Subject: Self-driving floor scrubber for our cleaning contracts

We clean shopping centres and hospital corridors at night and can't find the staff. We need an autonomous scrubber dryer, 300 a year, that works on wet indoor floors among people.

It must scrub a 600 mm path at 1,900 m² an hour on straight runs, press its brushes with at least 20 kg, and leave no more than 120 mm unwashed along a wall. It carries 50 litres of clean water and 50 recovered, runs four hours and recharges in five.

It has to pass a 900 mm doorway with 50 mm to spare on each side, turn on the spot in a 1 m aisle, and stay under 1,250 mm high so that staff see over it. Empty, it may weigh 230 kg, for our tail lifts. It must climb a wet 1:12 ramp with both tanks full. Staff will lean on its rear handle with 750 N to tip the nose over a sill. Stop functions must reach PL d of ISO 13849-1. Brushes and squeegee must come off without tools.

Our dock is fixed. Facing the robot's front, it has three sprung contacts on the centreline, 26 mm apart, the middle one 326 mm above the floor, for 30 A at 24 V; the middle one is a pilot. Its open drain trough lies 140 mm to the right of centre. The trough's rim is 280 mm high and its near edge is 20 mm off the robot's skin.

We aim at a works cost of €14,000, with €90,000 for tooling. Our builder is a sheet-metal and plastics fabricator. He can pay for small injection moulds only, up to 250 mm across.

**Design reasoning**

## What the floor, the door and the ramp ask

- **Rate:** 0.6 m × 1.0 m/s × 3,600 s = 2,160 m²/h.
- **Ramp:** 200 kg dry plus 100 kg of water. The slope takes 300 × 9.81 / 12 = 245 N. I allow 0.04 for rolling, another 118 N, so about 363 N on a wet floor (friction 0.3).
- **Energy:** four hours at 750 W is 3.0 kWh.
- **Aisle:** nothing may reach more than 500 mm from the turning point.

## Choosing the layout

| Question | Chosen | Rejected, and why |
|---|---|---|
| Steering | two drive wheels at mid-length, a caster at each end | Driven wheels 250 mm further back put the nose 658 mm from the turning point: a 1.3 m circle |
| Brushes | three of 210 mm, staggered, 313 mm long in all | Two of 310 mm with 20 mm of overlap need 110 mm of stagger, so 420 mm of length |
| Battery | lithium iron phosphate, 28 kg | Lead-acid at 35 Wh/kg weighs 88 kg and brings the machine to 260 kg |
| Water | two tanks, one behind the other, above the battery | Under the shelf there are 257 mm of height. 100 litres would need 0.39 m², most of the chassis plate, where brush motor and pumps must go |

The plan is a rounded square of arcs, 720 mm at the sides and 270 mm at the corners. Its corners reach 420 mm from the middle, and 430 mm with the bumper strip. The drain hose, which bows out at one rear corner, reaches about 475 mm.

## Keeping two tyres on an uneven floor

Four rigid supports would lift a drive wheel at the foot of a ramp, where the axle must drop about 13 mm. So the wheels are sprung, with 15 mm down and 8.6 mm up.

Each hub motor sits on a carrier held by an arm and a torque link. Their lines meet about 240 mm ahead of the axle and 118 mm up, so a forward pull adds half of itself to the tyre load. The springs give about 600 N a tyre. The pull is then 0.3 × 1,200 / (1 − 0.15) = 424 N. At the foot of the ramp the load falls to 570 N a tyre and the pull to 402 N. Springs of 540 N would leave 360 N there, 3 N less than the ramp asks. The 60 N more at the tyre take 60 × 240 / 270 = 53 N more from each spring, which is wound longer for it and fits the same space.

The ramp asks 363 / 2 × 0.1 = 18 N m a wheel; the motor gives 20 rated and 40 peak. Both arms are welded to one 25 mm cross shaft, so the body does not roll on its springs.

## Scrubbing under the deck's own weight

The deck hangs on 130 mm parallel links and rests on its brushes by weight, about 245 N (estimate). No force control is needed. A light spring gives the actuator's upper end 22 mm, so the deck follows the floor. Lifting takes most at the floor: 245 × 120 / 96 = 306 N of the actuator's 500 N.

One motor gives 4.8 N m at 720 rpm. A 22-tooth steel pinion drives a row of three 88-tooth acetal gears: 180 rpm and 6.4 N m a brush. With friction 0.5 at 84 mm radius a brush needs 82 × 0.5 × 0.084 = 3.4 N m. The pinion loads a tooth with 4.8 / 0.0275 = 175 N, about 10 MPa at the root of a 16 mm wide gear. Hexagon hubs spread the torque in the acetal.

## Drying through a turn

The rear blade spans 668 mm. The squeegee trails from a pin, swings 15° each way and rolls 2° each way, so it lies flat while the chassis leans no more than that. The rear skirt is arched to let it out. Its own actuator lifts it on a 110 mm lever, and a 10 mm slot at the actuator's rear pin lets it float when down.

## Tanks that must not cave in

Suction of 0.15 bar on a 470 × 514 mm wall is 3.6 kN. Four acetal stays in each tank hold its long walls apart. Both tanks come from one mould and differ only in their ports and colour, which saves a tool.

## Meeting the dock

Three nickel-plated copper plates, 72 × 13 mm, stand at the contacts' pitch. A relay keeps the plus plate dead until the middle one has pilot voltage. The spout moves out 60 mm and drains downward, 25 to 41 mm ahead of the skin. Its guide is 100 mm long, over twice the 46 mm offset of the actuator's rod, so it cannot cock.

## Made by a fabricator, 300 a year

The tower shells are 802 mm high, far over the 250 mm limit for injection moulds, so they are vacuum formed. Only the camera pods and the switch box earn injection tools; the box, the largest, is 224 mm wide. The chassis plate is steel; aluminium would save about 16 kg, and must replace it if the finished machine weighs over 230 kg; the steel parts now welded to it must then be bolted on.

| Pieces | Material | Process | What it asks of the shape |
|---|---|---|---|
| Tower shells, rear skirt, lid | ABS | vacuum formed, routed | draft, even wall |
| Bumper, doors | ABS | routed, bent hot | curved one way only |
| Pods, switch box | ABS | injection moulded | draft |
| Sensor bezels, cheeks, spout guide | PA12 | sintered powder | none for tools |
| Chassis, arms, links | S235 | laser-cut, welded, coated | tabs in slots; pivots reamed after welding |
| Squeegee, deck plate | stainless 304 | laser-cut, the squeegee's walls and bands also curved | flat, or curved one way only |
| Spindles | stainless 420 | turned, seal track hardened and ground | plain diameters |
| Tanks | HDPE, 6 mm | rotationally moulded | 20 mm edges, loose fits |
| Top plate, rack | aluminium 5052 | laser-cut, the rack also flanged | flat blanks |

Hub motors, actuators, pumps, battery, casters, sensors and electronics are bought, except the control board and the light board.

## Seeing, touching and stopping

A lidar looks through a 35 mm slot between skirt and tower, helped by depth cameras and ultrasonic sensors. On a wet floor the tyres brake with 0.3 × 1,200 / 1.15 = 313 N, so 300 kg stops from 1 m/s in 0.48 m. Down a wet 1:12 ramp 313 − 245 = 68 N remain, and from 1 m/s it would run on for 2.2 m. So ramps are marked on its map, and the controller holds it to 0.3 m/s on them: 0.20 m, to be tested with full tanks. The bumper strip stands out only 10 mm; lidar and cameras must slow the robot first. A two-channel safety controller watches the stop button and, separately, the strip and a second switch edge across the rear skirt. It must also watch for people, through a larger and dearer PL d safety scanner in the lidar's place. Such scanners are 80 mm wide or more, so the nose ribs, now 68 mm apart, must stand wider.

## Leads and hoses that part with the covers

The front shell parts at a sensor plug and a charging plug, the rear shell at one plug behind the battery door. Deck, squeegee and lid have service loops. The suction hose is 540 mm long where the lowered, swung squeegee asks 505.

## Order of building and service

1. Weld, ream and coat the chassis.
2. Fit axle, wheels, casters and squeegee, then the brush deck. Axle, squeegee and deck are built on the bench.
3. Fit power, pumps, spout and lidar slot.
4. Add shelf, tanks, electronics and top plate.
5. Fit the front shell, battery, rear shell, handlebar and lid.
6. Fit brushes, skirt and bumper.

The battery slides out at the rear after two screws. With bumper and skirt off, the side bracket unscrews and frees the wheel.

## Check against the brief

| Target | Verdict |
|---|---|
| 600 mm path, 1,900 m²/h | met: 600 mm, 2,160 m²/h before overlap |
| 20 kg on the brushes | about 25 kg estimated; to be weighed |
| 120 mm at a wall | 92 mm with the knobs touching; met if it steers within 28 mm of the wall, to be tested |
| 50 litres clean | missed: 49 litres to the overflow, after stays and pipe |
| 50 litres recovered | missed: the top of the float cage is 456 mm above the tank's floor, so suction shuts at 45 litres or less; stays and pipes take another litre, so both tanks must be 6 l / 0.1 m² = 60 mm taller, plus the depth below the cage's top at which the float shuts |
| Four hours | 4.1 h at 750 W only if the battery is drained fully, so to be tested; missed at full setting, about 950 W (3.2 h); 750 W needs 150 Ah and 7 kg more, to keep a fifth in hand, and as the bay is full, a pack a quarter denser must be found; the full setting takes 950 × 4 / 25.6 = 148 Ah, so it needs about 185 Ah, 15 kg more and a larger bay, and 148 / 30 = 4.9 h leaves no taper: must the full setting last four hours? |
| Recharge in five hours | 120 Ah / 30 A = 4 h before taper; four hours at 750 W take 117 Ah out of the 150 Ah battery, so 3.9 h; to be tested |
| Doorway | met: 784 mm over the knobs, 58 mm a side |
| 1 m aisle | met: about 950 mm circle, over the drain hose |
| Height 1,250 mm | met: 1,119 mm over the key lock, which leaves 131 mm for the taller tanks |
| 230 kg empty | to be weighed: 200 kg as drawn, and 215 kg with the largest battery, but taller tanks and tower, scanner and handle come on top |
| Wet 1:12 ramp, full | to be tested, with the deck raised: 424 N against 363 N, and 402 N at its foot (with the largest battery the ramp asks 381 N) |
| 750 N on the handle | tipping missed, see below; leant on in the middle, the handle's pins bear it (375 N × 244.5 mm on 19.8 mm is 120 MPa in bending, against a yield of 225 MPa for S235 bar over 16 mm thick); nearer one end, one pin takes more, which is still to be worked out; posts and shelf to be tested |
| PL d | missed in seeing people; controller rated for it; whole chain to be verified |
| No tools | met: magnets hold the brushes, two star knobs the squeegee |
| Dock | contacts met: 26 mm pitch at 326 mm; drain missed, as the mouth clears the trough's edge by only about 1.5 mm at the rim's height; the spout must travel 10 mm further, with a longer actuator and its lug set back from the guide; this moves the actuator's post 20 mm back, close to the bulkhead and under the rear shell's lead, whose way must be worked out anew |
| €14,000 and €90,000 | not costed; formed covers, one tank mould and laser-cut steel serve them, but pieces, bought parts, assembly and tools must be priced before release |

Trade-offs, and what must change:
- Leaning alone does not tip the nose. 750 N gives at most 109 N m against about 161 with empty tanks, so staff must also pull back with 53 to 116 N, and harder with a full clean tank. Going forward, the rear caster trails and 116 N × 0.985 m = 114 N m are missing; a full clean tank adds 50 × 9.81 × 0.403 = 198. The handle must draw out by 114 / 750 = 0.15 m, and by 0.20 m to leave 36 N m for the weight of parts still to be added, to be tested; its tube and pins must be worked out anew. With the full tank it would be 0.46 m, but the tower is only 0.44 m long inside where the tubes run, so that tank must be drained first: will staff do so?
- Climbing with the deck down and the rear tank full, the nose would lift: about 9 N m are missing to keep it down (estimate), as the springs push the body up. So the controller raises the deck before every ramp on its map, which adds over 65 N m and leaves about 56, to be tested. The ramp is not scrubbed on the way up.
- At a ramp's crest the wheels reach their upper stops and a caster lifts. The axle would have to rise about 13 mm and has 8.6, so the stops on the wheel webs must allow it 4.4 mm more; the springs' load there must be worked out.
- Nothing looks to the rear, so the robot backs only at 0.1 m/s, and the switch edge across its rear skirt stops it. That edge lies 160 mm high, over the arch for the squeegee, so a toe can meet the squeegee before a shin meets the edge. Toes and the force of the knock are to be tested. The handlebar, at waist height, ends only 408 − 402.5 = 5.5 mm short of the edge, so it can press on a body before the edge meets a shin. The handle must get a switch edge of its own that also stops the backing.

Not yet in the model that follows:
- needed for release: scanner and nose ribs, higher wheel stops, tanks, handle with its switch edge, spout, battery of 150 Ah
- open until the buyer answers: larger battery and bay for the full setting, draining the clean tank before a sill

design.py (build123d, millimetres) builds the pieces and their assembly, and ends with product, the parts list, where each made piece names the folder of its shop programs. Its other words: bodies: what moves as one, the first standing still; joins: how the copies of a body hold; joints: a tree, each at 0 in the pose drawn; stops: copies that meet at the end of a range; loops: pins that close a linkage; couples: gears, screws, belts and cables; followers: pushed along until they touch; rolls: how it runs on the floor; springs: their two ends; cables: drawn only; order: each copy with the way it comes from, and how far; show: about six seconds of the product at work; along: threaded on before the wire is fixed; carries: the load of its use; yearly: how many are made in a year; spec: the ratings, loads, sizes and flows of such a product; drives: what moves each axis; tools: tool points with their payload. Part 1 of 6:

FILE: design.py
"""Meta-Scrub 60, an autonomous floor scrubber dryer. The origin lies under the middle of the drive axle, the front faces -y; brushes and squeegee are raised."""
import contextlib
import functools
import math

from build123d import *


UP, DOWN, FRONT, REAR, LEFT, RIGHT = (0, 0, 1), (0, 0, -1), (0, -1, 0), (0, 1, 0), (-1, 0, 0), (1, 0, 0)
SIDES = (-1, 1)
ON_BASE = (Align.CENTER, Align.CENTER, Align.MIN)
CUT, KEEP = Mode.SUBTRACT, Mode.INTERSECT
CLEAR = {3: 3.4, 4: 4.5, 5: 5.5, 6: 6.6, 8: 9}  # ISO 273 clearance holes
BOND, SHEET = 0.1, 4  # glue line, sheet of the frame
BOARD_THICK = 1.6
LEAD_HOLE, DRIVER_HOLE, GROMMET_HOLE, CLINCH_HOLE = 14, 14, 26, 8.7  # for a plug, a screwdriver, a cable grommet, an M6 self-clinching nut


def sin(degrees):
    return math.sin(math.radians(degrees))


def cos(degrees):
    return math.cos(math.radians(degrees))


def tan(degrees):
    return math.tan(math.radians(degrees))


def facing(at, way, across=None):
    """A place whose z points along way."""
    return Plane(at, across or ((0, 1, 0) if abs(way[0]) > 0.9 else (1, 0, 0)), way).location


def grid(place, xs, ys, z=0):
    return [place * Pos(x, y, z) for x in xs for y in ys]


def both(value):
    return -value, value


def circle_of(place, radius, count, z=0, start=0):
    return [place * Pos(radius * cos(start + 360 * k / count), radius * sin(start + 360 * k / count), z) for k in range(count)]


def swung(point, about, degrees):
    """A point (y, z) turned about an axis along x."""
    y, z = point[0] - about[0], point[1] - about[1]
    return about[0] + y * cos(degrees) - z * sin(degrees), about[1] + y * sin(degrees) + z * cos(degrees)


HERE, FLIP = Location(), Rot(180, 0, 0)

# ---------------------------------------------------------------- The skin
HALF_WIDTH, HALF_LENGTH = 385, 398
FLANK_R, CORNER_R = 720, 270  # the plan is a rounded square of arcs
SEAM_DRAFT = 2  # the flanks meet the side seam at this angle
LEAN, FOOT_INSET, SEAM = 4, 6.5, 0.4
SKIN, WALL = 5, 4  # of the tower, of the other formed pieces
SKIRT_Z, BUMPER_TOP, SLOT_LOW, SLOT_HIGH = 55, 198, 211, 246
FOOT_Z, RIM_Z, RING_TOP, TOP_Z = 263, 1065, 1077, 1115
SKIRT_ROWS = [(SKIRT_Z, 0), (BUMPER_TOP - 8, 0), (FOOT_Z - SEAM, FOOT_INSET)]  # height, inset
ARCH_Y, ARCH_Z, ARCH_CORNER = 180, 125, 5  # the rear skirt is cut away where the raised squeegee swings out
FLOOR_ROWS = [(BUMPER_TOP + SEAM, 0.5), (SLOT_LOW, 24)]
CEILING_ROWS = [(FOOT_Z - SEAM, 7), (SLOT_HIGH, 23)]
RING_ROWS, RING_WALL, RING_EDGE, RING_INNER = [(RIM_Z + BOND, 74), (RING_TOP, 82)], 3, 3.5, 92
LID_ROWS = [(RING_TOP + 0.2, 82), (TOP_Z, 112)]

NOSE_CENTRE = Vector(0, FLANK_R - HALF_LENGTH)
FLANK_CENTRE = Vector(HALF_WIDTH - FLANK_R * cos(SEAM_DRAFT), FLANK_R * sin(SEAM_DRAFT))
CHORD = NOSE_CENTRE - FLANK_CENTRE
CORNER_CENTRE = FLANK_CENTRE + CHORD / 2 + Vector(CHORD.Y, -CHORD.X).normalized() * math.sqrt((FLANK_R - CORNER_R) ** 2 - CHORD.length**2 / 4)
CORNER_FROM, CORNER_TO = (math.degrees(math.atan2(CORNER_CENTRE.X - c.X, c.Y - CORNER_CENTRE.Y)) for c in (NOSE_CENTRE, FLANK_CENTRE))


def tower_inset(z):
    return FOOT_INSET + (z - FOOT_Z) * tan(LEAN)


def plan_point(compass, inset):
    """The point of the plan that looks toward compass: 0 the front, 90 the right, 180 the rear."""
    folded = math.degrees(math.acos(abs(cos(compass))))
    centre, radius = (NOSE_CENTRE, FLANK_R) if folded < CORNER_FROM else (CORNER_CENTRE, CORNER_R) if folded < CORNER_TO else (FLANK_CENTRE, FLANK_R)
    centre = Vector(centre.X * math.copysign(1, sin(compass)), centre.Y * math.copysign(1, cos(compass)))
    return centre + Vector(sin(compass), -cos(compass)) * (radius - inset)


def on_skin(compass, z, lean=LEAN):
    """A place on the tower (with lean 0, on the skirt): z points out of it and y up it."""
    at = plan_point(compass, tower_inset(z) if lean else 0) + Vector(0, 0, z)
    return Plane(at, (cos(compass), sin(compass), 0), (sin(compass) * cos(lean), -cos(compass) * cos(lean), sin(lean))).location


def upright(compass):
    """A place on the floor under the skirt: y points inward and counts the inset."""
    return Pos(plan_point(compass, 0)) * Rot(0, 0, compass)


def skin_radius(z):
    return (FLANK_R - tower_inset(z)) / cos(LEAN)


def on_door(z, x, y=0):
    """A place on the rear door at that height, about its middle; x lies on its curve."""
    return Pos(0, y, -skin_radius(z)) * Rot(0, math.degrees(math.asin(x / skin_radius(z))), 0) * Pos(0, 0, skin_radius(z))


PANEL_Z, PANEL_WIDTH, PANEL_CORNER = 388, 124, 28
PANEL, PANEL_R = on_skin(0, PANEL_Z), skin_radius((PANEL_Z + RIM_Z) / 2)


def on_panel(z, x=0, out=0):
    return Pos(x, (z - PANEL_Z) / cos(LEAN), out)


SPEAKER_Z, SPEAKER_SIZE, CENTRE_POD_Z, VIDEO_Z, SONAR_Z = 1031, (110, 52), 975, 910, 846
GLOW_Z, GLOW_PITCH, GLOW_COLUMNS, GLOW_ROWS, GLOW_WIDTH, GLOW_LENGTHS = 408, 16, 6, 20, 4, (8, 16)  # windows of the status light
GLOW_MIDDLE = on_panel(GLOW_Z) * Pos(0, GLOW_PITCH * (GLOW_ROWS - 1) / 2)
LIGHT_BOARD, LIGHT_BOARD_HOLES, LIGHT_DEPTH = (122, 346), (both(56), (-130, 0, 130)), 22
POD_COMPASS, POD_Z = 46, 962
SIDE_POD, CENTRE_POD, POD_BLEND = (36, 0.15), (48, 0.27), 6  # half width, taper of the sides; the side pods blend into the shell
POD_TOP, POD_TIP, POD_BOTTOM = (27, 0), (-8, 32), (-19, 0)  # up the skin, out of it
POD_FACE = Plane((0, (POD_TIP[0] + POD_BOTTOM[0]) / 2, POD_TIP[1] / 2), (1, 0, 0), (0, -POD_TIP[1], POD_TIP[0] - POD_BOTTOM[0])).location
CAMERA, LENS_WALL = (46, 12, 10), 2
LENSES = ((-17, 4.5), (-8, 6.5), (1, 5), (9, 4.5), (17, 4.5))  # place, diameter
SONAR_COMPASS, FLANK_SONAR_COMPASS, SONAR_FACE, SONAR_PITCH, SONAR_CAN, BEZEL_RISE = 39, 85, (48, 26), 24, 20, 5
PODS = [on_skin(s * POD_COMPASS, POD_Z) for s in SIDES]
CORNER_SONARS = [on_skin(s * SONAR_COMPASS, SONAR_Z) for s in SIDES]
FLANK_SONARS = [on_skin(s * FLANK_SONAR_COMPASS, SONAR_Z) for s in SIDES]
CHARGE_Z, CHARGE_PITCH, CHARGE_PLATE, CHARGE_SUNK, CHARGE_SCREW_X = 326, 26, (72, 13, 10), 3, 22
CHARGE = on_skin(0, CHARGE_Z)
CHARGE_BACK = CHARGE_SUNK + CHARGE_PLATE[2] + 3
CHARGE_ROWS = (-CHARGE_PITCH, 0, CHARGE_PITCH)
TERMINAL_WINDOW, TERMINAL = (22, 11), (10, 1, 16)  # the cable lug lies on the copper: its eye, its thickness, its height
SHELL_HUB, HUB_CASE = on_skin(9.5, 790), (50, 70, 26)
SPOUT_X, SPOUT_Z, COVER_D = 140, 331, 62
STRIP_Z, STRIP_HEIGHT, STRIP_RISE, STRIP_END = 104, 20, 10, 71  # the strip ends at this compass
STRIP_LEAD = on_skin(2, STRIP_Z, 0)
REAR_STRIP_Z = 160  # a second strip, over the arch of the rear skirt
REAR_STRIP, REAR_STRIP_LEAD = Pos(0, 0, REAR_STRIP_Z - STRIP_Z) * Rot(0, 0, 180), on_skin(193, REAR_STRIP_Z, 0)
KNOB_COMPASS, KNOB_Z = 86, 123
KNOBS = [on_skin(s * a, KNOB_Z, 0) for a in (KNOB_COMPASS, 180 - KNOB_COMPASS) for s in SIDES]

# The lidar slot
SLOT_END_X, SLOT_END_Y, SLOT_BACK_Y, LIDAR_HALF, LIDAR_Y, LIDAR_BODY, LIDAR_HEAD = 355, -62, -266, 64, -326, 58, 56
SLOT_WALL = Vector(LIDAR_HALF + 2.6, -275), Vector(SLOT_END_X, -66)
SLOT_WALL_PLAY = 0.3  # on each side of the wall in the cheek's groove
SLOT_WALL_LENGTH = round((SLOT_WALL[1] - SLOT_WALL[0]).length)
SLOT_WALL_TURN = math.degrees(math.atan2(*tuple(SLOT_WALL[1] - SLOT_WALL[0])[1::-1]))
SLOT_MIDDLE, SLOT_HEIGHT = (SLOT_LOW + SLOT_HIGH) / 2, SLOT_HIGH - SLOT_LOW
SLOT_WALLS = [Pos(s * (SLOT_WALL[0].X + SLOT_WALL[1].X) / 2, (SLOT_WALL[0].Y + SLOT_WALL[1].Y) / 2, SLOT_MIDDLE) * Rot(0, 0, s * SLOT_WALL_TURN) * Rot(-90, 0, 0) for s in SIDES]
NOTCH_HALF, NOTCH_LOW_HALF, NOTCH_Z, NOTCH_FACE_Y, NOTCH_BACK_Y = 48, 39, 189, -384, -368  # the camera under the lidar
NOSE_CAMERA = facing((0, NOTCH_FACE_Y, 198), FRONT)

# The lid
TABLET, TABLET_SCREEN, TABLET_BEZEL, BEZEL_THICK, TABLET_LOCK_Y = (246, 162, 12), (230, 146), (316, 236), 3, 104
RECESS_Z = TOP_Z - TABLET[2] - BEZEL_THICK
BUTTONS = grid(Pos(0, 0, TOP_Z), both(195), (-55, 50))
GRIP_Y, GRIP_DEPTH, GRIP_WALL, BUTTON_HOLE = 235, 28, 2.5, 22.4  # IEC 60947-5-1 hole for 22 mm operators
GRIP_REACH = 20  # the fingers hook so far under the lid
HINGE_X, HINGE_Y, HINGE_Z, HINGE_R, HINGE_SLOT, LID_OPEN = 85, -316, 1040, 48, (-277, -236), 75
LID_FRAME_THICK = 6
LID_FRAME_Z = RECESS_Z - WALL - LID_FRAME_THICK
HINGES = [Pos(s * HINGE_X, HINGE_Y, HINGE_Z) for s in SIDES]
HINGE_FOOT = [(0, 50, LID_FRAME_Z - HINGE_Z), (0, 70, LID_FRAME_Z - HINGE_Z)]
HINGE_WING = [(x, 36, RIM_Z - WALL - HINGE_Z) for x in both(16)]
LID_SCREWS = grid(Pos(0, 0, RECESS_Z), both(95), both(100))

# The back
DOOR_HALF, DOOR_TOP, DOOR_Z = 150, 511, 388
DOOR_PLACE = on_skin(180, DOOR_Z)
HATCH_Z, HATCH = 740, (200, 130)
HATCH_PLACE, HATCH_DEPTH, BOX_WALL, WELL_Y = on_skin(180, HATCH_Z), 44, 3, -12
HATCH_FITTINGS = grid(Pos(0, WELL_Y, BOX_WALL - HATCH_DEPTH), (-62, -22, 18), (0,))
DOOR_LOCK, HATCH_LOCK = on_door(DOOR_Z, 118), on_door(HATCH_Z, 55, WELL_Y)
DOOR_HINGE, HATCH_HINGE = on_door(DOOR_Z, SEAM - DOOR_HALF), on_door(HATCH_Z, -SEAM - HATCH[0] / 2)
LEAF, KNUCKLE, LEAF_HOLES, PILOT_HOLE, DOOR_OPEN = (20, 96, 1.5), 3.5, (12, {-1: 38, 1: 30}), 2.2, 185
LOCK_DEPTH, TONGUE, TONGUE_SQUARE, KEEPER_X, LOCK_TURN = 22, (28, 16, 3), 7, 20, 90
STRIKE_D, STRIKE_LENGTH = 8, 20
STRIKE = HATCH_LOCK * facing((KEEPER_X + STRIKE_LENGTH, 0, STRIKE_D / 2 - LOCK_DEPTH), RIGHT)  # the pin behind which the hatch's lock turns
LEAVES = {side: Pos(0, 0, lift) * Rot(0, side, 0) for side, lift in ((-1, 0.15), (1, 0.1))}  # each leaf lies along its skin: -1 on the shell, 1 on the door
LEAF_SCREWS = {side: grid(leaf, (side * LEAF_HOLES[0],), both(LEAF_HOLES[1][side]), LEAF[2]) for side, leaf in LEAVES.items()}
STOP_BUTTON, RELEASE_PULL, RELEASE_DEPTH = on_skin(180, 900), 20, 40
VENT_Z, VENT_PITCH, VENT_ROWS, VENT = 560, 16, 5, (140, 6)
HANDLE_Z, HANDLE_D, HANDLE_Y, HANDLE_BEND, HANDLE_R, HANDLE_STRAIGHT = 985, 25, 390, 80, 130, 50  # 36 of room for the fingers
CUFF_X, CUFF_Y, CUFF_Z, CUFF_D, CLIP_Z = -343, 150, (780, 955), 44, 798
DRAIN_PORT = on_skin(-135, 420)

# A shell stands on its two foot brackets, whose screws have 1.5 of play all round. Its rim brackets float 3 up and down, on shoulder screws in rubber.
# The brackets are bonded with elastic glue, in a jig that rests on the shell's trimmed lower edge
BRACKET, SKIRT_BRACKET, BRACKET_WIDTH, BRACKET_LEG, BRACKET_BOND = 5, 3, 20, 50, 0.3
FOOT_SCREW_INSET, FOOT_HOLE, FOOT_WASHER, FOOT_ACCESS = 45, 8, (5.3, 15, 1.2), 19  # ISO 7093 washer
RIM_SCREW_INSET, RIM_FLOAT, RIM_HOLE, RIM_SHOULDER = 103, 5, 12, (6, 16)
RIM_BRACKETS = [upright(s * a) for a in (30, 69, 111, 150) for s in SIDES]
FRONT_FEET = [upright(s * 7) * Pos(0, -1.5 * BOND) for s in SIDES]  # the shell is flatter here, and the bracket sits deeper in it
REAR_FEET, SKIRT_RESTS = ([upright(s * a) for s in SIDES] for a in (160, 146))
SEAM_TAB_Z, FOOT_PAD_TOP = (300, 620, 940), FOOT_Z + 1

# ---------------------------------------------------------------- Chassis
PLATE_Z, PLATE_THICK, PLATE_INSET, LUG = 250, 8, 30, 8
PLATE_TOP = PLATE_Z + PLATE_THICK
TAB, TAB_HIGH, TAB_PLAY = 26, 6, 0.15  # welded plates stand in slots by their tabs
WHEEL_D, TYRE_X, TYRE_WIDTH, HUB_D, HUB_WIDTH, WEB_X, HUB_PILOT, HUB_PCD = 200, 334, 44, 140, 58, 290, 30, 56
WHEELS = [facing((s * (WEB_X + PLATE_THICK), 0, WHEEL_D / 2), (s, 0, 0)) for s in SIDES]
WHEEL_SCREWS = [place * FLIP for wheel in WHEELS for place in circle_of(wheel, HUB_PCD / 2, 4, -PLATE_THICK, 45)]
# Each hub carrier hangs on an arm and a torque link, whose lines meet 240 ahead of the axle: the wheel trails from there, and a pull F adds F / 2 to its load.
# The springs press each tyre down with 600 N, and with 570 N at the foot of a 1:12 ramp: 400 N of pull there on a wet floor (friction 0.3), where the laden ramp asks 360.
# Both arms are welded to one cross shaft, so the body does not roll on its springs.
WHEEL_PIVOT, CARRIER_PIVOT, TORQUE_PINS = (180, 118), (60, 118), ((85, 200), (175, 223))
WHEEL_SWING = (-5, 10)  # of the arms: the axle goes 8.6 up and 15 down
TORQUE_LINK = Vector(TORQUE_PINS[1]) - Vector(TORQUE_PINS[0])


def carried(point, degrees):
    """Where a point (y, z) of a hub carrier lies when the arms have turned so far."""
    side, moved = math.dist(CARRIER_PIVOT, TORQUE_PINS[0]), swung(CARRIER_PIVOT, WHEEL_PIVOT, degrees)
    spans = [Vector(TORQUE_PINS[1]) - Vector(low) for low in (CARRIER_PIVOT, moved)]
    before, after = (math.atan2(span.Y, span.X) + math.acos((side**2 + span.length**2 - TORQUE_LINK.length**2) / (2 * side * span.length)) for span in spans)
    return swung([at + to - start for at, to, start in zip(point, moved, CARRIER_PIVOT)], moved, math.degrees(after - before))


CROWN, ARM_HORN, STOP_NOSE = (0, 157), (165, 185), 8  # the carrier's crown meets the wheel web, and the arm's horn the gusset, at the two ends of the swing
WEB_LOW, WEB_REAR, GUSSET_Y = carried(CROWN, WHEEL_SWING[0])[1] + STOP_NOSE, 42, swung(ARM_HORN, WHEEL_PIVOT, WHEEL_SWING[1])[0] - STOP_NOSE
ARM_PLATE, WHEEL_ARM_X, PIVOT_BOSS, STUB_D, STUB_BUSH, CROSS_SHAFT_D, END_PLAY = 12, 254, (38, 56), 25, (28, 21), 25, 0.25
PIVOT_LUG_X, PIVOT_LUG_TOP = WEB_X + PLATE_THICK - ARM_PLATE, (122, 208)
PIVOT_SHOULDER, PIVOT_END, PIVOT_HEAD, PIVOT_THREAD = 16, (12, 18), (24, 11), 21  # ISO 7379 shoulder screw, and the depth that is tapped for it
WHEEL_SPRING, SPRING_XY, SPRING_POST = (45, 4.5, 95), (264, 30), (34, 16)  # spring: outside, wire, fitted length
SPRING_SEATS = grid(HERE, both(SPRING_XY[0]), SPRING_XY[1:], PLATE_Z - WHEEL_SPRING[2])
SPRING_TOPS = [seat * Pos(0, 0, WHEEL_SPRING[2]) for seat in SPRING_SEATS]
CASTER_D, CASTER_TRAIL, CASTER_HEIGHT, CASTER_HOLES, SEAT, RIB_X = 75, 20, 105, (both(42), both(22)), 108, 34
FRONT_CASTER_Y, REAR_CASTER_Y = -320, 265  # the rear one stands as far back as the squeegee lets it: 160 N m keep the empty machine from rearing
FRONT_SEAT, REAR_SEAT = Pos(0, FRONT_CASTER_Y, CASTER_HEIGHT) * Rot(0, 0, 90), Pos(0, REAR_CASTER_Y, CASTER_HEIGHT)
SIDE_BRACKET_X, SIDE_BRACKET, SIDE_WIDTH, SIDE_ANGLE, SIDE_SCREW_Z = 372, 6, 80, 40, 222  # its outer face, its thickness and width; EN 10056 angle 40 x 40 x 6
SIDE_ANGLE_PLACE = facing((SIDE_BRACKET_X - SIDE_BRACKET, 0, PLATE_Z), REAR, DOWN)
SIDE_HOLES = [facing((SIDE_BRACKET_X, y, SIDE_SCREW_Z), RIGHT) for y in (-30, -12, 12, 30)]  # on each side the two behind the rear skirt take the screws
ABUTMENT_Y, ABUTMENT_Z = -276, (WEB_LOW, 194)  # the wheel webs reach forward to back the bumper's corners
BAY_X, BULKHEAD_Y, BAY_FRONT, BAY_REAR, SHELF_Z = 112, 12, -215, 333, 515
SHELF_TOP, SHELF_HALF = SHELF_Z + SHEET, (280, 237)
POST, POST_X, POST_Y, POST_HEAD = 25, 260, 118, 100
PAD_HOLES = both(BAY_X - 16), both(72)
SHELF_SCREWS = grid(Pos(0, 0, SHELF_TOP), PAD_HOLES[0], [middle + y for middle in both(POST_Y) for y in PAD_HOLES[1]])
DECK_UNDERSIDE = RIM_Z - WALL
POSTS = grid(HERE, both(POST_X), both(POST_Y))
BATTERY, BATTERY_Z, BATTERY_EAR = (210, 309, 235), 264, (131, 300)
BATTERY_SCREWS = [facing((s * BATTERY_EAR[0], BAY_REAR + SHEET, BATTERY_EAR[1]), REAR) for s in SIDES]
BATTERY_SOCKET, PLUG_WINDOW, PLUG_STUDS, PLUG_DATA = facing((66, BAY_REAR - BATTERY[1] - 6, 470), FRONT), (46, 28), 24, (0, 12, 14)
BATTERY_PLUG = BATTERY_SOCKET * Pos(0, 0, BATTERY_SOCKET.position.Y - BULKHEAD_Y)
PLUG_SCREWS = grid(BATTERY_PLUG, both(30), (0,), SHEET)
RAIL, RAIL_Y, RAIL_HOLES, RAIL_SUNK = (30, 290, BATTERY_Z - PLATE_TOP), 178, both(125), (9, 3)
RAILS = grid(Pos(0, RAIL_Y, PLATE_TOP), both(75), (0,)) + [facing((s * BAY_X, RAIL_Y, 305), (-s, 0, 0), UP) for s in SIDES]  # two under the battery, two beside it
PLATE_GROMMETS = [Pos(*at, PLATE_TOP) for at in ((-276, -6), (276, -6), (-145, -140), (12, -252), (-150, 285), (-185, 42), (185, 42), (266, -62))]  # wheels, water, nose, squeegee, brake release, drip tray
SUCTION_XY, SUCTION_WINDOW, SUCTION_CORNER = (205, 215), (110, 110), 45  # the hose swings in it with the squeegee
SERVICE_TAB = (44, 44)
BRAKE_RELEASE, SHELL_SOCKET = (facing((s * (BAY_X + SHEET + SERVICE_TAB[0] / 2), 300, 462), REAR) for s in SIDES)  # on the bulkheads, behind the battery door
CABLE_SEAL, SEAL_LEADS = Pos(0, -286, RIM_Z), (4, 4, 4, 5, 4)  # ring light, two level sensors, tablet, buttons
SEAL_HOLES = circle_of(HERE, 7, len(SEAL_LEADS), 0, -90)

# ---------------------------------------------------------------- Brush deck, as it stands on the floor
LIFT = 50
DECK = Pos(0, 0, LIFT)
MODULE, GEAR_TEETH, PINION_TEETH, BACKLASH, GEAR_WIDTH, PINION_WIDTH = 2.5, 88, 22, 0.2, 16, 21
GEAR_SWELL = 0.25  # room for the radius of an acetal gear when it is warm and wet
GEAR_REACH = MODULE * GEAR_TEETH + 2 * GEAR_SWELL
BRUSH_D, PAD_D, PATH = 210, 190, 600
BRUSH_X, BRUSH_Y = (PATH - BRUSH_D) / 2, -90
STAGGER = math.degrees(math.acos(BRUSH_X / GEAR_REACH))
OUTER_Y = BRUSH_Y - GEAR_REACH * sin(STAGGER)
MOTOR_BEARING, MOTOR_REACH = 98, MODULE * (GEAR_TEETH + PINION_TEETH) / 2 + GEAR_SWELL  # the pinion, seen from the left spindle
MOTOR_XY = -BRUSH_X + MOTOR_REACH * cos(MOTOR_BEARING), OUTER_Y + MOTOR_REACH * sin(MOTOR_BEARING)
SPINDLE_XY = {"left": (-BRUSH_X, OUTER_Y), "middle": (0, BRUSH_Y), "right": (BRUSH_X, OUTER_Y)}
SHAFT, BEARING_D, BEARING_WIDTH, SEAL, SLEEVE = 17, 40, 12, (22, 35, 6), 6  # bearings 6203, lip seal DIN 3760
KEY, KEYWAY_TO = (5, 14), 10.8  # DIN 6885 key 5 x 5
HUB_Z, HUB_HEX, HUB_FLANGE_Z, HUB_TOP, MAGNET_R, COLLAR_TOP = 29, 36, 39, 45, 28, 54
DECK_Z, DECK_THICK, CASE_HEIGHT = COLLAR_TOP + 2 * BEARING_WIDTH + SLEEVE, 4, 25
GEAR_Z, CASE_TOP = DECK_Z + SLEEVE, DECK_Z + DECK_THICK + CASE_HEIGHT
HOUSING_FLANGE, HOUSING_PCD, MOTOR_D, MOTOR_PILOT, MOTOR_PCD = 8, 64, 90, 50, 70
CASE_CORNERS = [(BRUSH_X, OUTER_Y, 120), (-MOTOR_XY[0], MOTOR_XY[1], 50), (0, BRUSH_Y, 120), (*MOTOR_XY, 50), (-BRUSH_X, OUTER_Y, 120), (-50, -254, -28), (50, -254, -28)]
SPACER_XY = [(s * x, y) for x, y in ((150, -22), (263, -82), (35, -212)) for s in SIDES]
DECK_DOWEL_XY, DOWEL_PILOT, DOWEL = [(x, -14) for x in both(120)], 8, (5, 12)  # they hold the gear centres within 0.3
CASE_GASKET, CASE_SQUEEZE = 3, 1
NOZZLES = [Pos(*at) * Rot(0, 0, turn) * Pos(0, -reach) for at, (turn, reach) in zip(SPINDLE_XY.values(), ((50, 132), (0, 123), (-50, 132)))]  # each clears its gear, and its y looks at the spindle
NOZZLE_TAIL, FITTING_REACH, FITTING_DEPTH = 22, 22, 17
FEED_D, FEED_WALL, FEED_LEGS, FEED_BEND, FEED_R = 12, 1, (10, 54), 82, 24  # a pipe leads the water from each nozzle into the groove on top of its brush
SPLASH_ARC, SPLASH_Z, SPLASH_GAP, SPLASH_WALL = (0, 113, 130), 40, 3, 3  # a skirt round each outer brush keeps the slurry inside the wheels; it meets the floor as the bristles bend
SLIT, SLIT_PITCH = 1, 10  # the skirt's slits: their width, and the degrees between them
SPLASHES = [Pos(s * BRUSH_X, OUTER_Y, SPLASH_Z) * Rot(0, 0, -90 * s) for s in SIDES]
PIVOT_Y, LINK, LINK_Z, HANGER_X, PIN, BUSH_D, BUSH_FLANGE = 60, 130, (186, 234), 122, 10, 12, 1.5
SIDE_PLAY, EYE_PLAY, PIN_SHOULDER, CLEVIS_GRIP = 1.25, 0.5, 12, 37.4  # the side play takes up the spread of the weldments
LINK_X = HANGER_X + LUG + BUSH_FLANGE + SIDE_PLAY
YOKE_Y, YOKE_D, YOKE_WALL, YOKE_PIN = -5, 20, 3, (-48, 210)
ACTUATOR_SHUT, STROKE, EYE, EYE_REACH, ROD_D = 165, 60, 19.6, 24, 20
YOKE_HOLLOW = (YOKE_PIN[0] + 6, YOKE_PIN[1] + 23, -8)  # in the yoke's lug, for the end of the actuator's tube
FLOAT_Z = YOKE_PIN[1] + ACTUATOR_SHUT  # the deck is raised when the lift actuator is shut, on its inner limit switch
FLOAT = Pos(0, YOKE_PIN[0], FLOAT_Z)
FLOAT_TRAVEL, FLOAT_SEAT, FLOAT_SPRING, FLOAT_GUIDE, FLOAT_STEM = 22, 18, (24, 1.5, 40), 25, 12  # a light spring: the deck presses the brushes by its own weight
FLOAT_BLOCK_Z = FLOAT_SEAT + FLOAT_SPRING[2]
FLOAT_SCREWS = [facing((x, BULKHEAD_Y + SHEET, FLOAT_Z + FLOAT_BLOCK_Z + FLOAT_GUIDE / 2), REAR) for x in both(16)]

# ---------------------------------------------------------------- Squeegee, as it stands on the floor
ARM_Z, ARM_RAISED, LEVER, SWING_Y, SWING, SWING_PIN = 95, 12, 110, 135, 15, 16
SQUEEGEE = Pos(0, PIVOT_Y, ARM_Z) * Rot(ARM_RAISED, 0, 0) * Pos(0, -PIVOT_Y, -ARM_Z)
ARM_X = HANGER_X - BUSH_FLANGE - LUG - SIDE_PLAY
REAR_ARC, FRONT_ARC = (-30, 405, 55), (-95, 430, 49)  # centre's y, radius of the blade's seat, half angle
BLADE, BLADE_TOP, BAND, CHANNEL_Z, CARRIER_Z, CARRIER_THICK, BAND_SCREW_Z = 3, 42, 1.5, (14, 37), 43, 6, 26
REAR_LIP, FRONT_LIP, BAND_SEAT = 3, 1.5, 2.5  # the blades reach so far below the casters, and lay over; the bands squeeze them to BAND_SEAT
BLADE_WEAR, TRAIL_BRIDGE, TRAIL_STEM = 5, (44, 6), 30  # the blades slide down in their slots, and the casters screw 6 up or down
CARRIER_TOP, BEAM_Z, ARM_BEAM, SWING_BEAM = CARRIER_Z + CARRIER_THICK, 51.5, (25, 30), (120, 50, 25)
ROLL, ROLL_STOP_X, ROLL_STOP_HOLE, TRUNNION, THRUST_WASHER = 2, 29, 15, 30, (16.2, 26, 1.5)  # the squeegee rolls on a fore-and-aft trunnion, and so lies flat whatever the chassis does
ROLL_Z, BEAM_REAR = BEAM_Z + SWING_BEAM[2] / 2, 95  # the head of the trunnion clears the deck on worn brushes
SWING_FRONT = BEAM_REAR + BUSH_FLANGE + THRUST_WASHER[2]
PORT_Y, HOSE_D, STAR_XY, TRAIL_XY, STOP_X, STOP_D = 355, 38, (130, 334), (190, 245), 45, 12
STOP_Y = SWING_Y + (SWING_FRONT + SWING_BEAM[1] - SWING_Y + STOP_D / 2 + STOP_X * sin(SWING)) / cos(SWING)  # a pin meets the beam at full swing
ANCHOR_HEIGHT, ARM_ANCHOR, CARRIER_ANCHOR, CENTRING_SPRING = 10, (85, 87), (140, 230), (14, 1.8)
LEVER_PIN = (SQUEEGEE * Pos(-ARM_X + 0.2 + EYE / 2, PIVOT_Y, ARM_Z + LEVER)).position
SQUEEGEE_SET, SQUEEGEE_FLOAT = 55, 10  # how far its actuator is out with the squeegee raised; the slot that lets it follow the floor
SQUEEGEE_ANCHOR = LEVER_PIN + Vector(0, ACTUATOR_SHUT + SQUEEGEE_SET, 0)


def band_screws(arc, side):
    """Five screws through band and blade; side 1 from the rear, -1 from the front."""
    centre, radius, half = arc
    return [Pos(0, centre, BAND_SCREW_Z) * Rot(0, 0, (half - 5) * k / 2) * facing((0, radius + side * (BAND_SEAT + BAND + 0.03), 0), (0, side, 0)) for k in range(-2, 3)]


# ---------------------------------------------------------------- Water and air
TANK, TANK_WALL, TANK_EDGE, TANK_PAD, TANK_MOUTH = (482, 226, 526), 6, 20, 5, (300, 120)  # frame, seals and holes leave room for 1% of spread
TANK_Z = SHELF_TOP + TANK_PAD
CLEAN_TANK, RECOVERY_TANK = (Pos(0, s * POST_Y, TANK_Z) for s in SIDES)
DECK_OPENING, LEVEL_XY, PIPE_D, PIPE_UNDER, PIPE_HEIGHT, SPIGOT_D = (404, 156), (186, -35), 32, 45, 450, 24
CLEAN_OUT, CLEAN_RETURN, WASTE_OUT = (-170, -45), (170, -75), (140, -10)  # ports, from the middle of each tank
VACUUM_PIPE, SUCTION_PIPE, DRAIN_PIPE, OVERFLOW_PIPE = (-195, -10), (195, 55), (-143, 72), (-203, -16)
OVERFLOW, OVERFLOW_ENDS = CLEAN_TANK * Pos(*OVERFLOW_PIPE), (PLATE_Z - 12 - TANK_Z, 508)
HOSE_CUFF, CUFF_OVER, INLET_D, EXHAUST_R = (42, 30), 20, 50, 95
WATER_TUBE, NOZZLE_TUBE, DOSING_TUBE, PUSH_IN = 12, 10, 6, (6, 14)  # outside of the tubes; a push-in port is so much wider, and so deep
SEAL_THICK, GASKET_THICK, GASKET_GAP, GASKET_SQUEEZE = 18, 5, 2, 0.5  # the foam is drawn free, and so into the tank by its squeeze
TANK_LID, TANK_LID_WALL, TANK_LID_DISH, TANK_HANDLE = (330, 148), 3, 16, 96
VACUUM = RECOVERY_TANK * Pos(*VACUUM_PIPE, SHELF_Z - TANK_Z) * Rot(0, 0, 30) * FLIP
VACUUM_SCREWS = circle_of(VACUUM, 50, 4, 4, 45)
SPOUT_D, SPOUT_FRONT, SPOUT_BACK, SPOUT_PIN_Y, SPOUT_ROD_X, GUIDE_Y = 28, -366, -144, -184, 186, -306
GUIDE_LENGTH, GUIDE_LAND = 100, 15  # over twice the offset of the rod, so that the spout cannot cock
GUIDE_SCREWS = grid(Pos(SPOUT_X + 3, GUIDE_Y, PLATE_TOP + 6), both(28), (-10, 40))
SPOUT_EYE_Z = SPOUT_Z - EYE / 2 - 0.2
SPOUT_POST = Pos(SPOUT_ROD_X, SPOUT_PIN_Y + ACTUATOR_SHUT, PLATE_TOP)
SPOUT_TAIL = 20
COARSE_FILTER, FINE_FILTER, BOTTLE = grid(Pos(0, 266, DECK_UNDERSIDE), (-105, 0, 105), (0,))  # all three open from above, under the lid
FILTER, NECK_D, WELL_SCREWS = (60, 130), 44, grid(HERE, both(38), (-8,), WALL)
WELLS = [COARSE_FILTER, FINE_FILTER * Rot(0, 0, 180), BOTTLE]  # a filter's inlet is its port at +x; the fine one's looks toward the coarse one
SILENCER = Pos(*tuple((VACUUM * Pos(0, -EXHAUST_R)).position)[:2], PLATE_TOP)
STRAINER = upright(-141) * Pos(0, 88, PLATE_Z)  # it hangs under the chassis plate, behind the rear skirt
STRAINER_HEAD, STRAINER_PORTS, STRAINER_SCREWS = (84, 44, 30), grid(HERE, both(18), (0,), PLATE_THICK + 10), grid(HERE, (0,), both(15), PLATE_THICK)
STRAINER_DRAIN, COCK = Pos(-28, 0, -STRAINER_HEAD[2] - 16) * FLIP, facing((-24, -STRAINER_HEAD[1] / 2, -STRAINER_HEAD[2] / 2), FRONT)

# ---------------------------------------------------------------- Bought units: place, footprint and height
RACK_Y = -SHELF_HALF[1] - 2 * SHEET
UNIT_EAR = 2
UNITS = {
    "Wheel driver": (facing((-82, RACK_Y, 600), FRONT), (130, 95, 32)),
    "Brush driver": (facing((82, RACK_Y, 600), FRONT), (120, 85, 36)),
    "Converter": (facing((105, RACK_Y, 735), FRONT), (74, 74, 32)),
    "Computer": (facing((-55, RACK_Y, 905), FRONT), (190, 125, 48)),  # 70 of room under its sockets, for the plugs
    "Router": (facing((112, RACK_Y, 895), FRONT), (70, 100, 26)),
    "Contactor": (Pos(-45, -165, PLATE_TOP), (50, 58, 72)),
    "Charge relay": (Pos(-45, -245, PLATE_TOP), (46, 50, 48)),
    "Fuse block": (Pos(56, -174, PLATE_TOP), (76, 122, 36)),
    "Clean pump": (Pos(-215, -205, PLATE_TOP) * Rot(0, 0, 50), (64, 150, 72)),
    "Waste pump": (facing((228, BULKHEAD_Y, 460), FRONT, DOWN), (64, 150, 72)),
    "Dosing pump": (facing((-215, BULKHEAD_Y, 445), FRONT), (50, 50, 70)),
    "Solenoid valve": (facing((-BAY_X - SHEET, -150, 400), LEFT), (36, 56, 58)),
    "Diverter valve": (facing((BAY_X + SHEET, -140, 425), RIGHT, DOWN), (56, 70, 80)),
    "Silencer": (SILENCER * Rot(0, 0, -30), (80, 80, 70)),
    "Safety relay": (facing((-68, BULKHEAD_Y, 440), FRONT), (56, 76, 45)),
}
CONTROL_BOARD, CONTROL_HOLES, STANDOFF = (180, 110), ((-84, 0, 84), both(49)), 12
CHARGED = 29.2  # volts of the battery's eight cells at the end of a charge
CONTROL = facing((-58, RACK_Y + SHEET - STANDOFF, 711), FRONT)
PLUGS = {"Supply": (-76, 40), "Safety relay": (82, 12), "Bumper": (-47, 41), "Clean level": (-32, 41), "Waste level": (-22, 41), "Dock plate": (-12, 41), "Buttons": (8, 41), "Sonars": (27, 41), "Ring light": (43, 41),
         "CAN computer": (56, 41), "CAN drivers": (69, 41), "Vacuum speed": (78, 27),  # pin 1 of each plug on the control board
         **{name: (-82 + 12 * k, -38) for k, name in enumerate(("Waste pump", "Clean pump", "Dosing pump", "Solenoid valve", "Charge relay", "Status light", "Contactor"))},
         **{name: (15 + 18 * k, -35) for k, name in enumerate(("Brush lift", "Squeegee lift", "Discharge", "Diverter valve"))}}
LIGHT_PLUG = (30, 0)
PUMP_PORT, FILTER_PORT, VALVE_PORT = (17, 24, 16), (18, 16), (14, 20, 16)
STUD_X, SHROUD, WAY_PITCH = 14, (20, 20, 10), 25  # every terminal lies sunk in a shroud: its outside, its height, the contact's height
WAYS = {name: Pos(column * WAY_PITCH, row * WAY_PITCH) for column, names in zip((-1, 0, 1), (  # of the fuse block; the returns stand in a column of their own
    ("Control board", "Charge relay", "Switched", "Contactor", "Battery"), ("Converter", "Brush driver", "Wheel driver", "Vacuum motor", "Rear shell"), ("Charge return", None, None, None, "Battery return")))
    for row, name in enumerate(names, -2) if name}
RACK_SCREWS = [facing((x, RACK_Y, SHELF_TOP + 18), FRONT) for x in (-140, 0, 140)]
RACK_TOP_SCREWS = grid(Pos(0, RACK_Y - 17, RIM_Z), both(30), (0,))
RACK_SHOULDER, RACK_NECK, TRAY_HEIGHT, TRAY_WALL, TRAY_DRAIN = 970, 45, 28, 2, (100, -290, 952)
TRAY_SCREWS = [facing((x, RACK_Y - 2 * TRAY_WALL, RACK_SHOULDER + TRAY_HEIGHT + 8), FRONT) for x in both(32)]


def ears(name):
    """The screws of a bought unit, about its own origin: two on a small one, four on a large one."""
    width, length, _ = UNITS[name][1]
    return grid(HERE, both(width / 2 + 6), both(length / 2 - 12) if length > 80 else (0,), UNIT_EAR)


def unit_screws(*names):
    return [UNITS[name][0] * ear for name in names for ear in ears(name)]


ON_RACK = "Wheel driver", "Brush driver", "Converter", "Computer", "Router"
ON_PLATE = "Contactor", "Charge relay", "Fuse block", "Clean pump", "Silencer"
ON_CROSS = "Waste pump", "Dosing pump", "Safety relay"
VALVE_TUBES = {"Dosing pump": {-1: DOSING_TUBE, 1: DOSING_TUBE}, "Solenoid valve": {-1: WATER_TUBE, 1: NOZZLE_TUBE, 0: DOSING_TUBE}, "Diverter valve": dict.fromkeys((-1, 1, 0), WATER_TUBE)}


# ================================================================ Shapes that many pieces share
def front_arcs(inset, past=0):
    """The front half of the plan, from seam to seam; it runs on to y = past."""
    seam = Vector(FLANK_CENTRE.X + math.sqrt((FLANK_R - inset) ** 2 - (past - FLANK_CENTRE.Y) ** 2), past)
    turns = (CORNER_TO + 5, CORNER_TO, 45, CORNER_FROM)
    right = [seam, *(plan_point(a, inset) for a in turns)]
    points = [*right, plan_point(0, inset), *(Vector(-p.X, p.Y) for p in reversed(right))]
    return [Edge.make_three_point_arc(*points[k:k + 3]) for k in range(0, 10, 2)]


def plan(inset, past=None):
    """The whole plan at an inset, or with past its front half."""
    arcs = front_arcs(inset, past or 0)
    if past is None:
        return Wire(arcs + [arc.rotate(Axis.Z, 180) for arc in arcs])
    return Wire(arcs + [Edge.make_line(arcs[-1] @ 1, arcs[0] @ 0)])


def lofted(rows, past=None):
    """A body through rows of height and inset."""
    return Solid.make_loft([Pos(0, 0, z) * plan(inset, past) for z, inset in rows], ruled=True)


@functools.cache
def tower(depth=0.0, past=None, low=FOOT_Z - 80, high=RIM_Z + 40):
    """The tower's body, so deep under its skin."""
    return lofted([(z, tower_inset(z) + depth / cos(LEAN)) for z in (low, high)], past)


@functools.cache
def skirt(depth=0.0, past=None, beyond=0):
    rows = [(z, inset + depth) for z, inset in SKIRT_ROWS]
    return lofted([(rows[0][0] - beyond, rows[0][1]), rows[1], (rows[2][0] + beyond, rows[2][1] + beyond * FOOT_INSET / (rows[2][0] - rows[1][0]))], past)


def tray(rows, depth=0.0, beyond=0, edge=6):
    """A shallow formed tray from its rim's row to its face's row, so deep under its skin; its wall runs on beyond the rim."""
    (z0, i0), (z1, i1) = rows
    way = math.copysign(1, z1 - z0)
    slope = math.degrees(math.atan2(abs(z1 - z0), i1 - i0))
    run = (i1 - i0) / abs(z1 - z0)
    radius, corner = edge - depth, i1 + edge * tan(slope / 2)
    rounding = [(z1 - way * (edge - radius * cos(slope * k / 2)), corner - radius * sin(slope * k / 2)) for k in (2, 1, 0)]
    return lofted([(z0 - way * beyond, i0 + depth / sin(slope) - beyond * run), *rounding])


def belt(corners, grow=0.0):
    """The face inside a belt laid anticlockwise round corners (x, y, radius); a negative radius is a hollow, none a sharp corner."""
    rounds = [(Vector(c[0], c[1]), c[2] + grow if len(c) > 2 else 0) for c in corners]
    runs = []
    for (a, ra), (b, rb) in zip(rounds, rounds[1:] + rounds[:1]):
        out = (b - a).normalized().rotate(Axis.Z, -math.degrees(math.acos((ra - rb) / (b - a).length)))
        runs.append((a + out * ra, b + out * rb))
    edges = []
    for (start, end), (following, _) in zip(runs, runs[1:] + runs[:1]):
        edges.append(Edge.make_line(start, end))
        if (following - end).length > 1e-6:
            edges.append(Edge.make_tangent_arc(end, end - start, following))
    return Face(Wire(edges))


def angle_section(corner, first, second, thick, lean=0):
    """The section of a bend with an inner radius of one thickness. corner is its outer corner; the legs run first along x and second along y, leaning toward +x."""
    corner, a, b = Vector(corner), Vector(math.copysign(1, first), 0), Vector(sin(lean), math.copysign(cos(lean), second))
    centre = corner + (a + b) * 2 * thick / cos(lean)
    ends = [corner + a * abs(first), corner + b * abs(second)]
    inner = [ends[0] + (b - a * a.dot(b)).normalized() * thick, ends[1] + (a - b * a.dot(b)).normalized() * thick]
    corners = [(centre.X, centre.Y, 2 * thick), (ends[0].X, ends[0].Y), (inner[0].X, inner[0].Y), (centre.X, centre.Y, -thick), (inner[1].X, inner[1].Y), (ends[1].X, ends[1].Y)]
    return belt(corners[::1 if first * second > 0 else -1])


def arc_section(centre_y, inner, outer, half):
    """A curved strip about (0, centre_y), half degrees to each side of +y."""
    def at(radius, turn):
        return radius * sin(turn), centre_y + radius * cos(turn)
    arcs = [Edge.make_three_point_arc(at(r, -half), at(r, 0), at(r, half)) for r in (inner, outer)]
    return Face(Wire(arcs + [Edge.make_line(at(inner, turn), at(outer, turn)) for turn in both(half)]))


def box(xs, ys, zs, mode=Mode.ADD):
    """A block between limits."""
    with Locations((min(xs), min(ys), min(zs))):
        Box(abs(xs[1] - xs[0]), abs(ys[1] - ys[0]), abs(zs[1] - zs[0]), align=Align.MIN, mode=mode)


def rod(d, z0, z1, places=(HERE,), mode=Mode.ADD):
    """A cylinder along the z of each place."""
    with Locations(*(place * Pos(0, 0, min(z0, z1)) for place in places)):
        Cylinder(d / 2, abs(z1 - z0), align=ON_BASE, mode=mode)


def holes(places, d, depth, above=0.5):
    """Holes that run down the -z of each place, as a screw does."""
    rod(d, -depth, above, places, CUT)


def spots(points, z=0):
    return [Pos(*point, z) for point in points]


def plate(face, plane, thick, mode=Mode.ADD):
    extrude(plane * face, thick, dir=plane.z_dir, mode=mode)


def turned(profile, mode=Mode.ADD):
    """Revolves a profile of (radius, z) about z."""
    revolve(Face(Wire.make_polygon([(r, 0, z) for r, z in profile])), Axis.Z, mode=mode)


def rounded(width, height, radius, at=(0, 0)):
    """A rectangle with round corners; a slot if the radius is half of its height."""
    x, y = width / 2 - radius, height / 2 - radius
    corners = dict.fromkeys([(x, -y), (x, y), (-x, y), (-x, -y)])
    return belt([(at[0] + u, at[1] + v, radius) for u, v in corners])


def seen_from(place, body):
    return place.inverse() * body


def curved_sheet(radius, half_width, ys, thick=SKIN, depth=0.0):
    """A sheet bent about y, so deep under a skin that has this radius and its crown on z = 0."""
    plate(arc_section(-radius, radius - depth - thick, radius - depth, math.degrees(math.asin(half_width / (radius - depth)))), Plane.XZ.offset(-ys[1]), ys[1] - ys[0])

# ================================================================ The skin
def front_windows():
    """What is routed out of the front shell, as seen from the front."""
    half, low = PANEL_WIDTH / 2 + SEAM, PANEL_Z - 2 * SEAM
    panel = belt([(half - PANEL_CORNER, low + PANEL_CORNER, PANEL_CORNER), (half, RIM_Z + 8), (-half, RIM_Z + 8), (PANEL_CORNER - half, low + PANEL_CORNER, PANEL_CORNER)])
    height = CHARGE_PLATE[1] + 1.5
    slots = [rounded(CHARGE_PLATE[0] + 1.5, height, height / 2, (0, CHARGE_Z + row - 0.25)) for row in CHARGE_ROWS]
    return [panel, *slots, Face(Wire.make_circle(COVER_D / 2 + 0.6)).moved(Pos(SPOUT_X, SPOUT_Z))]


def sonar_cans(places):
    return [place * Pos(x, 0) for place in places for x in both(SONAR_PITCH / 2)]


FRONT_SHELL_HOLES = [(sonar_cans(CORNER_SONARS + FLANK_SONARS), SONAR_CAN + 1), (PODS, LEAD_HOLE)]


def make_front_shell():
    with BuildPart() as shell:
        add(tower(0, -SEAM / 2, FOOT_Z, RIM_Z))
        add(tower(SKIN, 5), mode=CUT)
        for window in front_windows():
            plate(window, Plane.XZ, HALF_LENGTH, CUT)
        for places, d in FRONT_SHELL_HOLES:
            holes(places, d, 10, 2)
    return shell.part


def rear_windows():
    """What is routed out of the rear shell, as seen from the rear"""
    door = belt([(DOOR_HALF, FOOT_Z - 8), (DOOR_HALF - 15, DOOR_TOP - 15, 15), (15 - DOOR_HALF, DOOR_TOP - 15, 15), (-DOOR_HALF, FOOT_Z - 8)])
    vents = [rounded(*VENT, VENT[1] / 2, (0, VENT_Z + k * VENT_PITCH)) for k in range(VENT_ROWS)]
    return [door, rounded(HATCH[0] + 1.5, HATCH[1] + 2, 15, (0, HATCH_Z - 0.3)), *vents]


REAR_SHELL_HOLES = [([STOP_BUTTON], BUTTON_HOLE), ([DRAIN_PORT], 48), ([hinge * screw for hinge in (DOOR_PLACE * DOOR_HINGE, HATCH_PLACE * HATCH_HINGE) for screw in LEAF_SCREWS[-1]], PILOT_HOLE)]
HANDLE_HOLE, HANDLE_HOLES = HANDLE_D + 4, [facing((s * POST_X, 300, HANDLE_Z), REAR) for s in SIDES]


def make_rear_shell():
    with BuildPart() as shell:
        add(tower(0, -SEAM / 2, FOOT_Z, RIM_Z), rotation=(0, 0, 180))
        add(tower(SKIN, 5), rotation=(0, 0, 180), mode=CUT)
        for window in rear_windows():
            plate(window, Plane.XZ.offset(-HALF_LENGTH), HALF_LENGTH, CUT)
        for places, d in REAR_SHELL_HOLES:
            holes(places, d, 10, 2)
        holes(HANDLE_HOLES, HANDLE_HOLE, 120)
    return shell.part


def camera_notch(grow=0.0):
    return belt([(NOTCH_LOW_HALF - 4, NOTCH_Z + 4, 4), (NOTCH_HALF, SLOT_LOW + 2, 1), (-NOTCH_HALF, SLOT_LOW + 2, 1), (4 - NOTCH_LOW_HALF, NOTCH_Z + 4, 4)], grow)


def make_bumper():
    with BuildPart() as bumper:
        plate(Face(plan(0, -SEAM / 2)), Plane.XY.offset(SKIRT_Z), BUMPER_TOP - SKIRT_Z)
        plate(Face(plan(WALL, 5)), Plane.XY, FOOT_Z, CUT)
        plate(camera_notch(), Plane.XZ, HALF_LENGTH + 1, CUT)
        holes([*KNOBS[:2], STRIP_LEAD], CLEAR[6], 8)
    return bumper.part


def make_rear_skirt():
    with BuildPart() as part:
        add(skirt(0, -SEAM / 2), rotation=(0, 0, 180))
        add(skirt(WALL, 5, 2), rotation=(0, 0, 180), mode=CUT)
        arch = rounded(HALF_LENGTH, ARCH_Z, ARCH_CORNER, (ARCH_Y + HALF_LENGTH / 2, ARCH_Z / 2))
        plate(arch, Plane.YZ.offset(-HALF_WIDTH), 2 * HALF_WIDTH, CUT)
        holes([*KNOBS[2:], REAR_STRIP_LEAD], CLEAR[6], 8)
    return part.part


def behind_slot(notch):
    """What is routed away behind the slot's wall; the floor also has a notch for the lidar."""
    half = LIDAR_BODY / 2 + 0.5
    middle = [(-half, SLOT_BACK_Y), (0, LIDAR_Y, half), (half, SLOT_BACK_Y)] if notch else []
    return belt([(-LIDAR_HALF, SLOT_BACK_Y + 8, 8), *middle, (LIDAR_HALF, SLOT_BACK_Y + 8, 8), (SLOT_END_X + 2, SLOT_END_Y + 14), (-SLOT_END_X - 2, SLOT_END_Y + 14)])


NOSE_CUTOUT = rounded(2 * NOTCH_HALF + 2 * SEAM, 80, 4, (0, NOTCH_BACK_Y - 8 - 40))
FOOT_SCREWS = [foot * Pos(0, FOOT_SCREW_INSET, PLATE_Z) * FLIP for foot in FRONT_FEET]
SLOT_SCREWS = grid(Pos(0, SLOT_BACK_Y - 11, PLATE_TOP), both(54), (0,))
CHEEK_SCREWS = grid(Pos(0, SLOT_END_Y + 9, PLATE_TOP), both(340), (0,))


def make_slot_floor():
    with BuildPart() as floor:
        add(tray(FLOOR_ROWS))
        add(tray(FLOOR_ROWS, WALL, 1), mode=CUT)
        box(both(400), (SLOT_END_Y, 400), (0, 300), CUT)
        plate(behind_slot(True), Plane.XY, 300, CUT)
        plate(NOSE_CUTOUT, Plane.XY, 300, CUT)
        holes(FOOT_SCREWS, FOOT_ACCESS, 1, 60)  # way in for the driver, under a blanking plug
    return floor.part


def make_slot_ceiling():
    with BuildPart() as ceiling:
        add(tray(CEILING_ROWS))
        add(tray(CEILING_ROWS, WALL, 1), mode=CUT)
        box(both(400), (SLOT_END_Y, 400), (0, 300), CUT)
        plate(behind_slot(False), Plane.XY, 300, CUT)
        holes(FOOT_SCREWS, FOOT_ACCESS, 1, 10)
        holes(SLOT_SCREWS, 5, 15)
    return ceiling.part


def make_slot_wall():
    with BuildPart() as wall:
        Box(SLOT_WALL_LENGTH, SLOT_HEIGHT, WALL, align=ON_BASE)
    return wall.part


@functools.cache
def make_right_cheek():
    """Closes the end of the lidar slot with a round, flared mouth."""
    radius = SLOT_HEIGHT / 2
    mouth = facing((SLOT_END_X - radius, SLOT_END_Y - 4, SLOT_MIDDLE), FRONT)
    with BuildPart() as cheek:
        box((333, 390), (-96, -SEAM / 2), (BUMPER_TOP + SEAM, FOOT_Z - SEAM))
        add(tower(), mode=KEEP)
        with BuildPart(mode=CUT):
            box((320, 390), (SLOT_END_Y + 17, 1), (190, 270))
            add(tower(SKIN), mode=KEEP)
        with BuildPart(mode=CUT):  # cored out from behind, round the screw's boss and its rib
            box((320, 390), (SLOT_END_Y - 1, 1), (BUMPER_TOP + 3, FOOT_Z - 3))
            add(tower(2.5), mode=KEEP)
            box((330, 345), (SLOT_END_Y - 2, 0), (PLATE_Z - 20, FOOT_Z), CUT)
            box((330, 390), (SLOT_END_Y + 7.5, SLOT_END_Y + 10.5), (190, 270), CUT)
        plate(Face(plan(PLATE_INSET - 2)), Plane.XY.offset(PLATE_Z), 20, CUT)
        for rows, gap in ((FLOOR_ROWS, BOND), (CEILING_ROWS, SEAM)):
            with BuildPart(mode=CUT):
                add(tray(rows, -gap, 2))
                box((300, 400), (-120, SLOT_END_Y + BOND), (190, 270), KEEP)
        for zs in ((190, BUMPER_TOP + 4), (FOOT_Z - 4, 270)):
            box((300, 400), (-120, SLOT_END_Y + BOND), zs, CUT)
        rod(2 * radius - 2.6, 0, 40, [mouth], CUT)
        with Locations(mouth * Pos(0, 0, 10)):
            Cone(radius - 1.3, radius + 30, 24, align=ON_BASE, mode=CUT)
        with BuildPart(mode=CUT):  # the level seam, round its outside and into the mouth
            box((333, 390), (-96, 0), (SLOT_MIDDLE - SEAM, SLOT_MIDDLE + SEAM))
            add(tower(0.6) - mouth * Pos(0, 0, 9) * Cone(radius - 1.3, radius + 30, 24, align=ON_BASE, mode=Mode.PRIVATE), mode=CUT)
        with Locations(SLOT_WALLS[1] * Pos(0, 0, -SLOT_WALL_PLAY)):
            Box(SLOT_WALL_LENGTH + 2 * BOND, SLOT_HEIGHT + 1, WALL + 2 * SLOT_WALL_PLAY, align=ON_BASE, mode=CUT)
        holes(CHEEK_SCREWS[1:], 3.2, 24)
    return cheek.part


def make_left_cheek():
    with BuildPart() as cheek:
        add(mirror(make_right_cheek(), Plane.YZ, mode=Mode.PRIVATE))
    return cheek.part


LIDAR = Pos(0, LIDAR_Y, SLOT_LOW - WALL - 1)
LIDAR_SCREWS = [facing((x, LIDAR_Y + LIDAR_BODY / 2 + 6, 170), REAR) for x in both(16)]


def make_lidar_housing():
    back = LIDAR_Y + LIDAR_BODY / 2
    with BuildPart() as housing:
        box(both(LIDAR_HALF), (back + 2, SLOT_BACK_Y), (SLOT_LOW + BOND, SLOT_HIGH))
        fillet(housing.edges().filter_by(Axis.Z).group_by(Axis.Y)[0], 10)
        box(both(LIDAR_BODY / 2 - 1), (back, back + 6), (158, SLOT_LOW + 2))
        box(both(49), (back + 6, SLOT_BACK_Y + 1), (SLOT_LOW + 2.5, SLOT_HIGH - 2.5), CUT)
        box(both(LIDAR_HALF - 3), (back + 8, SLOT_BACK_Y + 1), (SLOT_LOW + 2.5, SLOT_HIGH - 18), CUT)
        holes(SLOT_SCREWS, 3.2, 24)
        holes(LIDAR_SCREWS, CLEAR[4], 7)
    return housing.part


def lens_holes(place):
    for x, d in LENSES:
        holes([place * Pos(x, 0)], d, LENS_WALL + 1, 2)


def camera_pocket(place, reach):
    """The room of a depth camera behind its lens holes; it is open toward -y of the place."""
    with Locations(place * Pos(0, CAMERA[1] / 2 + BOND, -LENS_WALL)):
        Box(CAMERA[0] + 0.4, CAMERA[1] + reach, CAMERA[2] + 2 * BOND, align=(Align.CENTER, Align.MAX, Align.MAX), mode=CUT)
    lens_holes(place)


def make_camera_nose():
    with BuildPart() as nose:
        box(both(NOTCH_HALF), (-HALF_LENGTH + WALL + 2.5, NOTCH_BACK_Y + 6), (NOTCH_Z - 4, SLOT_LOW - WALL - BOND))
        add(tray(FLOOR_ROWS, WALL + BOND, 20), mode=KEEP)
        with BuildPart():
            plate(rounded(2 * NOTCH_HALF, 40, 4, (0, NOTCH_BACK_Y - 28 - SEAM)), Plane.XY.offset(NOTCH_Z), SLOT_LOW - NOTCH_Z)
            add(tray(FLOOR_ROWS), mode=KEEP)
        box(both(NOTCH_HALF - 12), (NOTCH_FACE_Y, NOTCH_BACK_Y - 8 - SEAM), (NOTCH_Z, SLOT_LOW - 2))
        plate(camera_notch(-1), Plane.XZ.offset(-NOTCH_FACE_Y), 20, CUT)
        with Locations(NOSE_CAMERA):
            Box(60, 15, 1, mode=CUT)
        camera_pocket(NOSE_CAMERA, 12)
    return nose.part
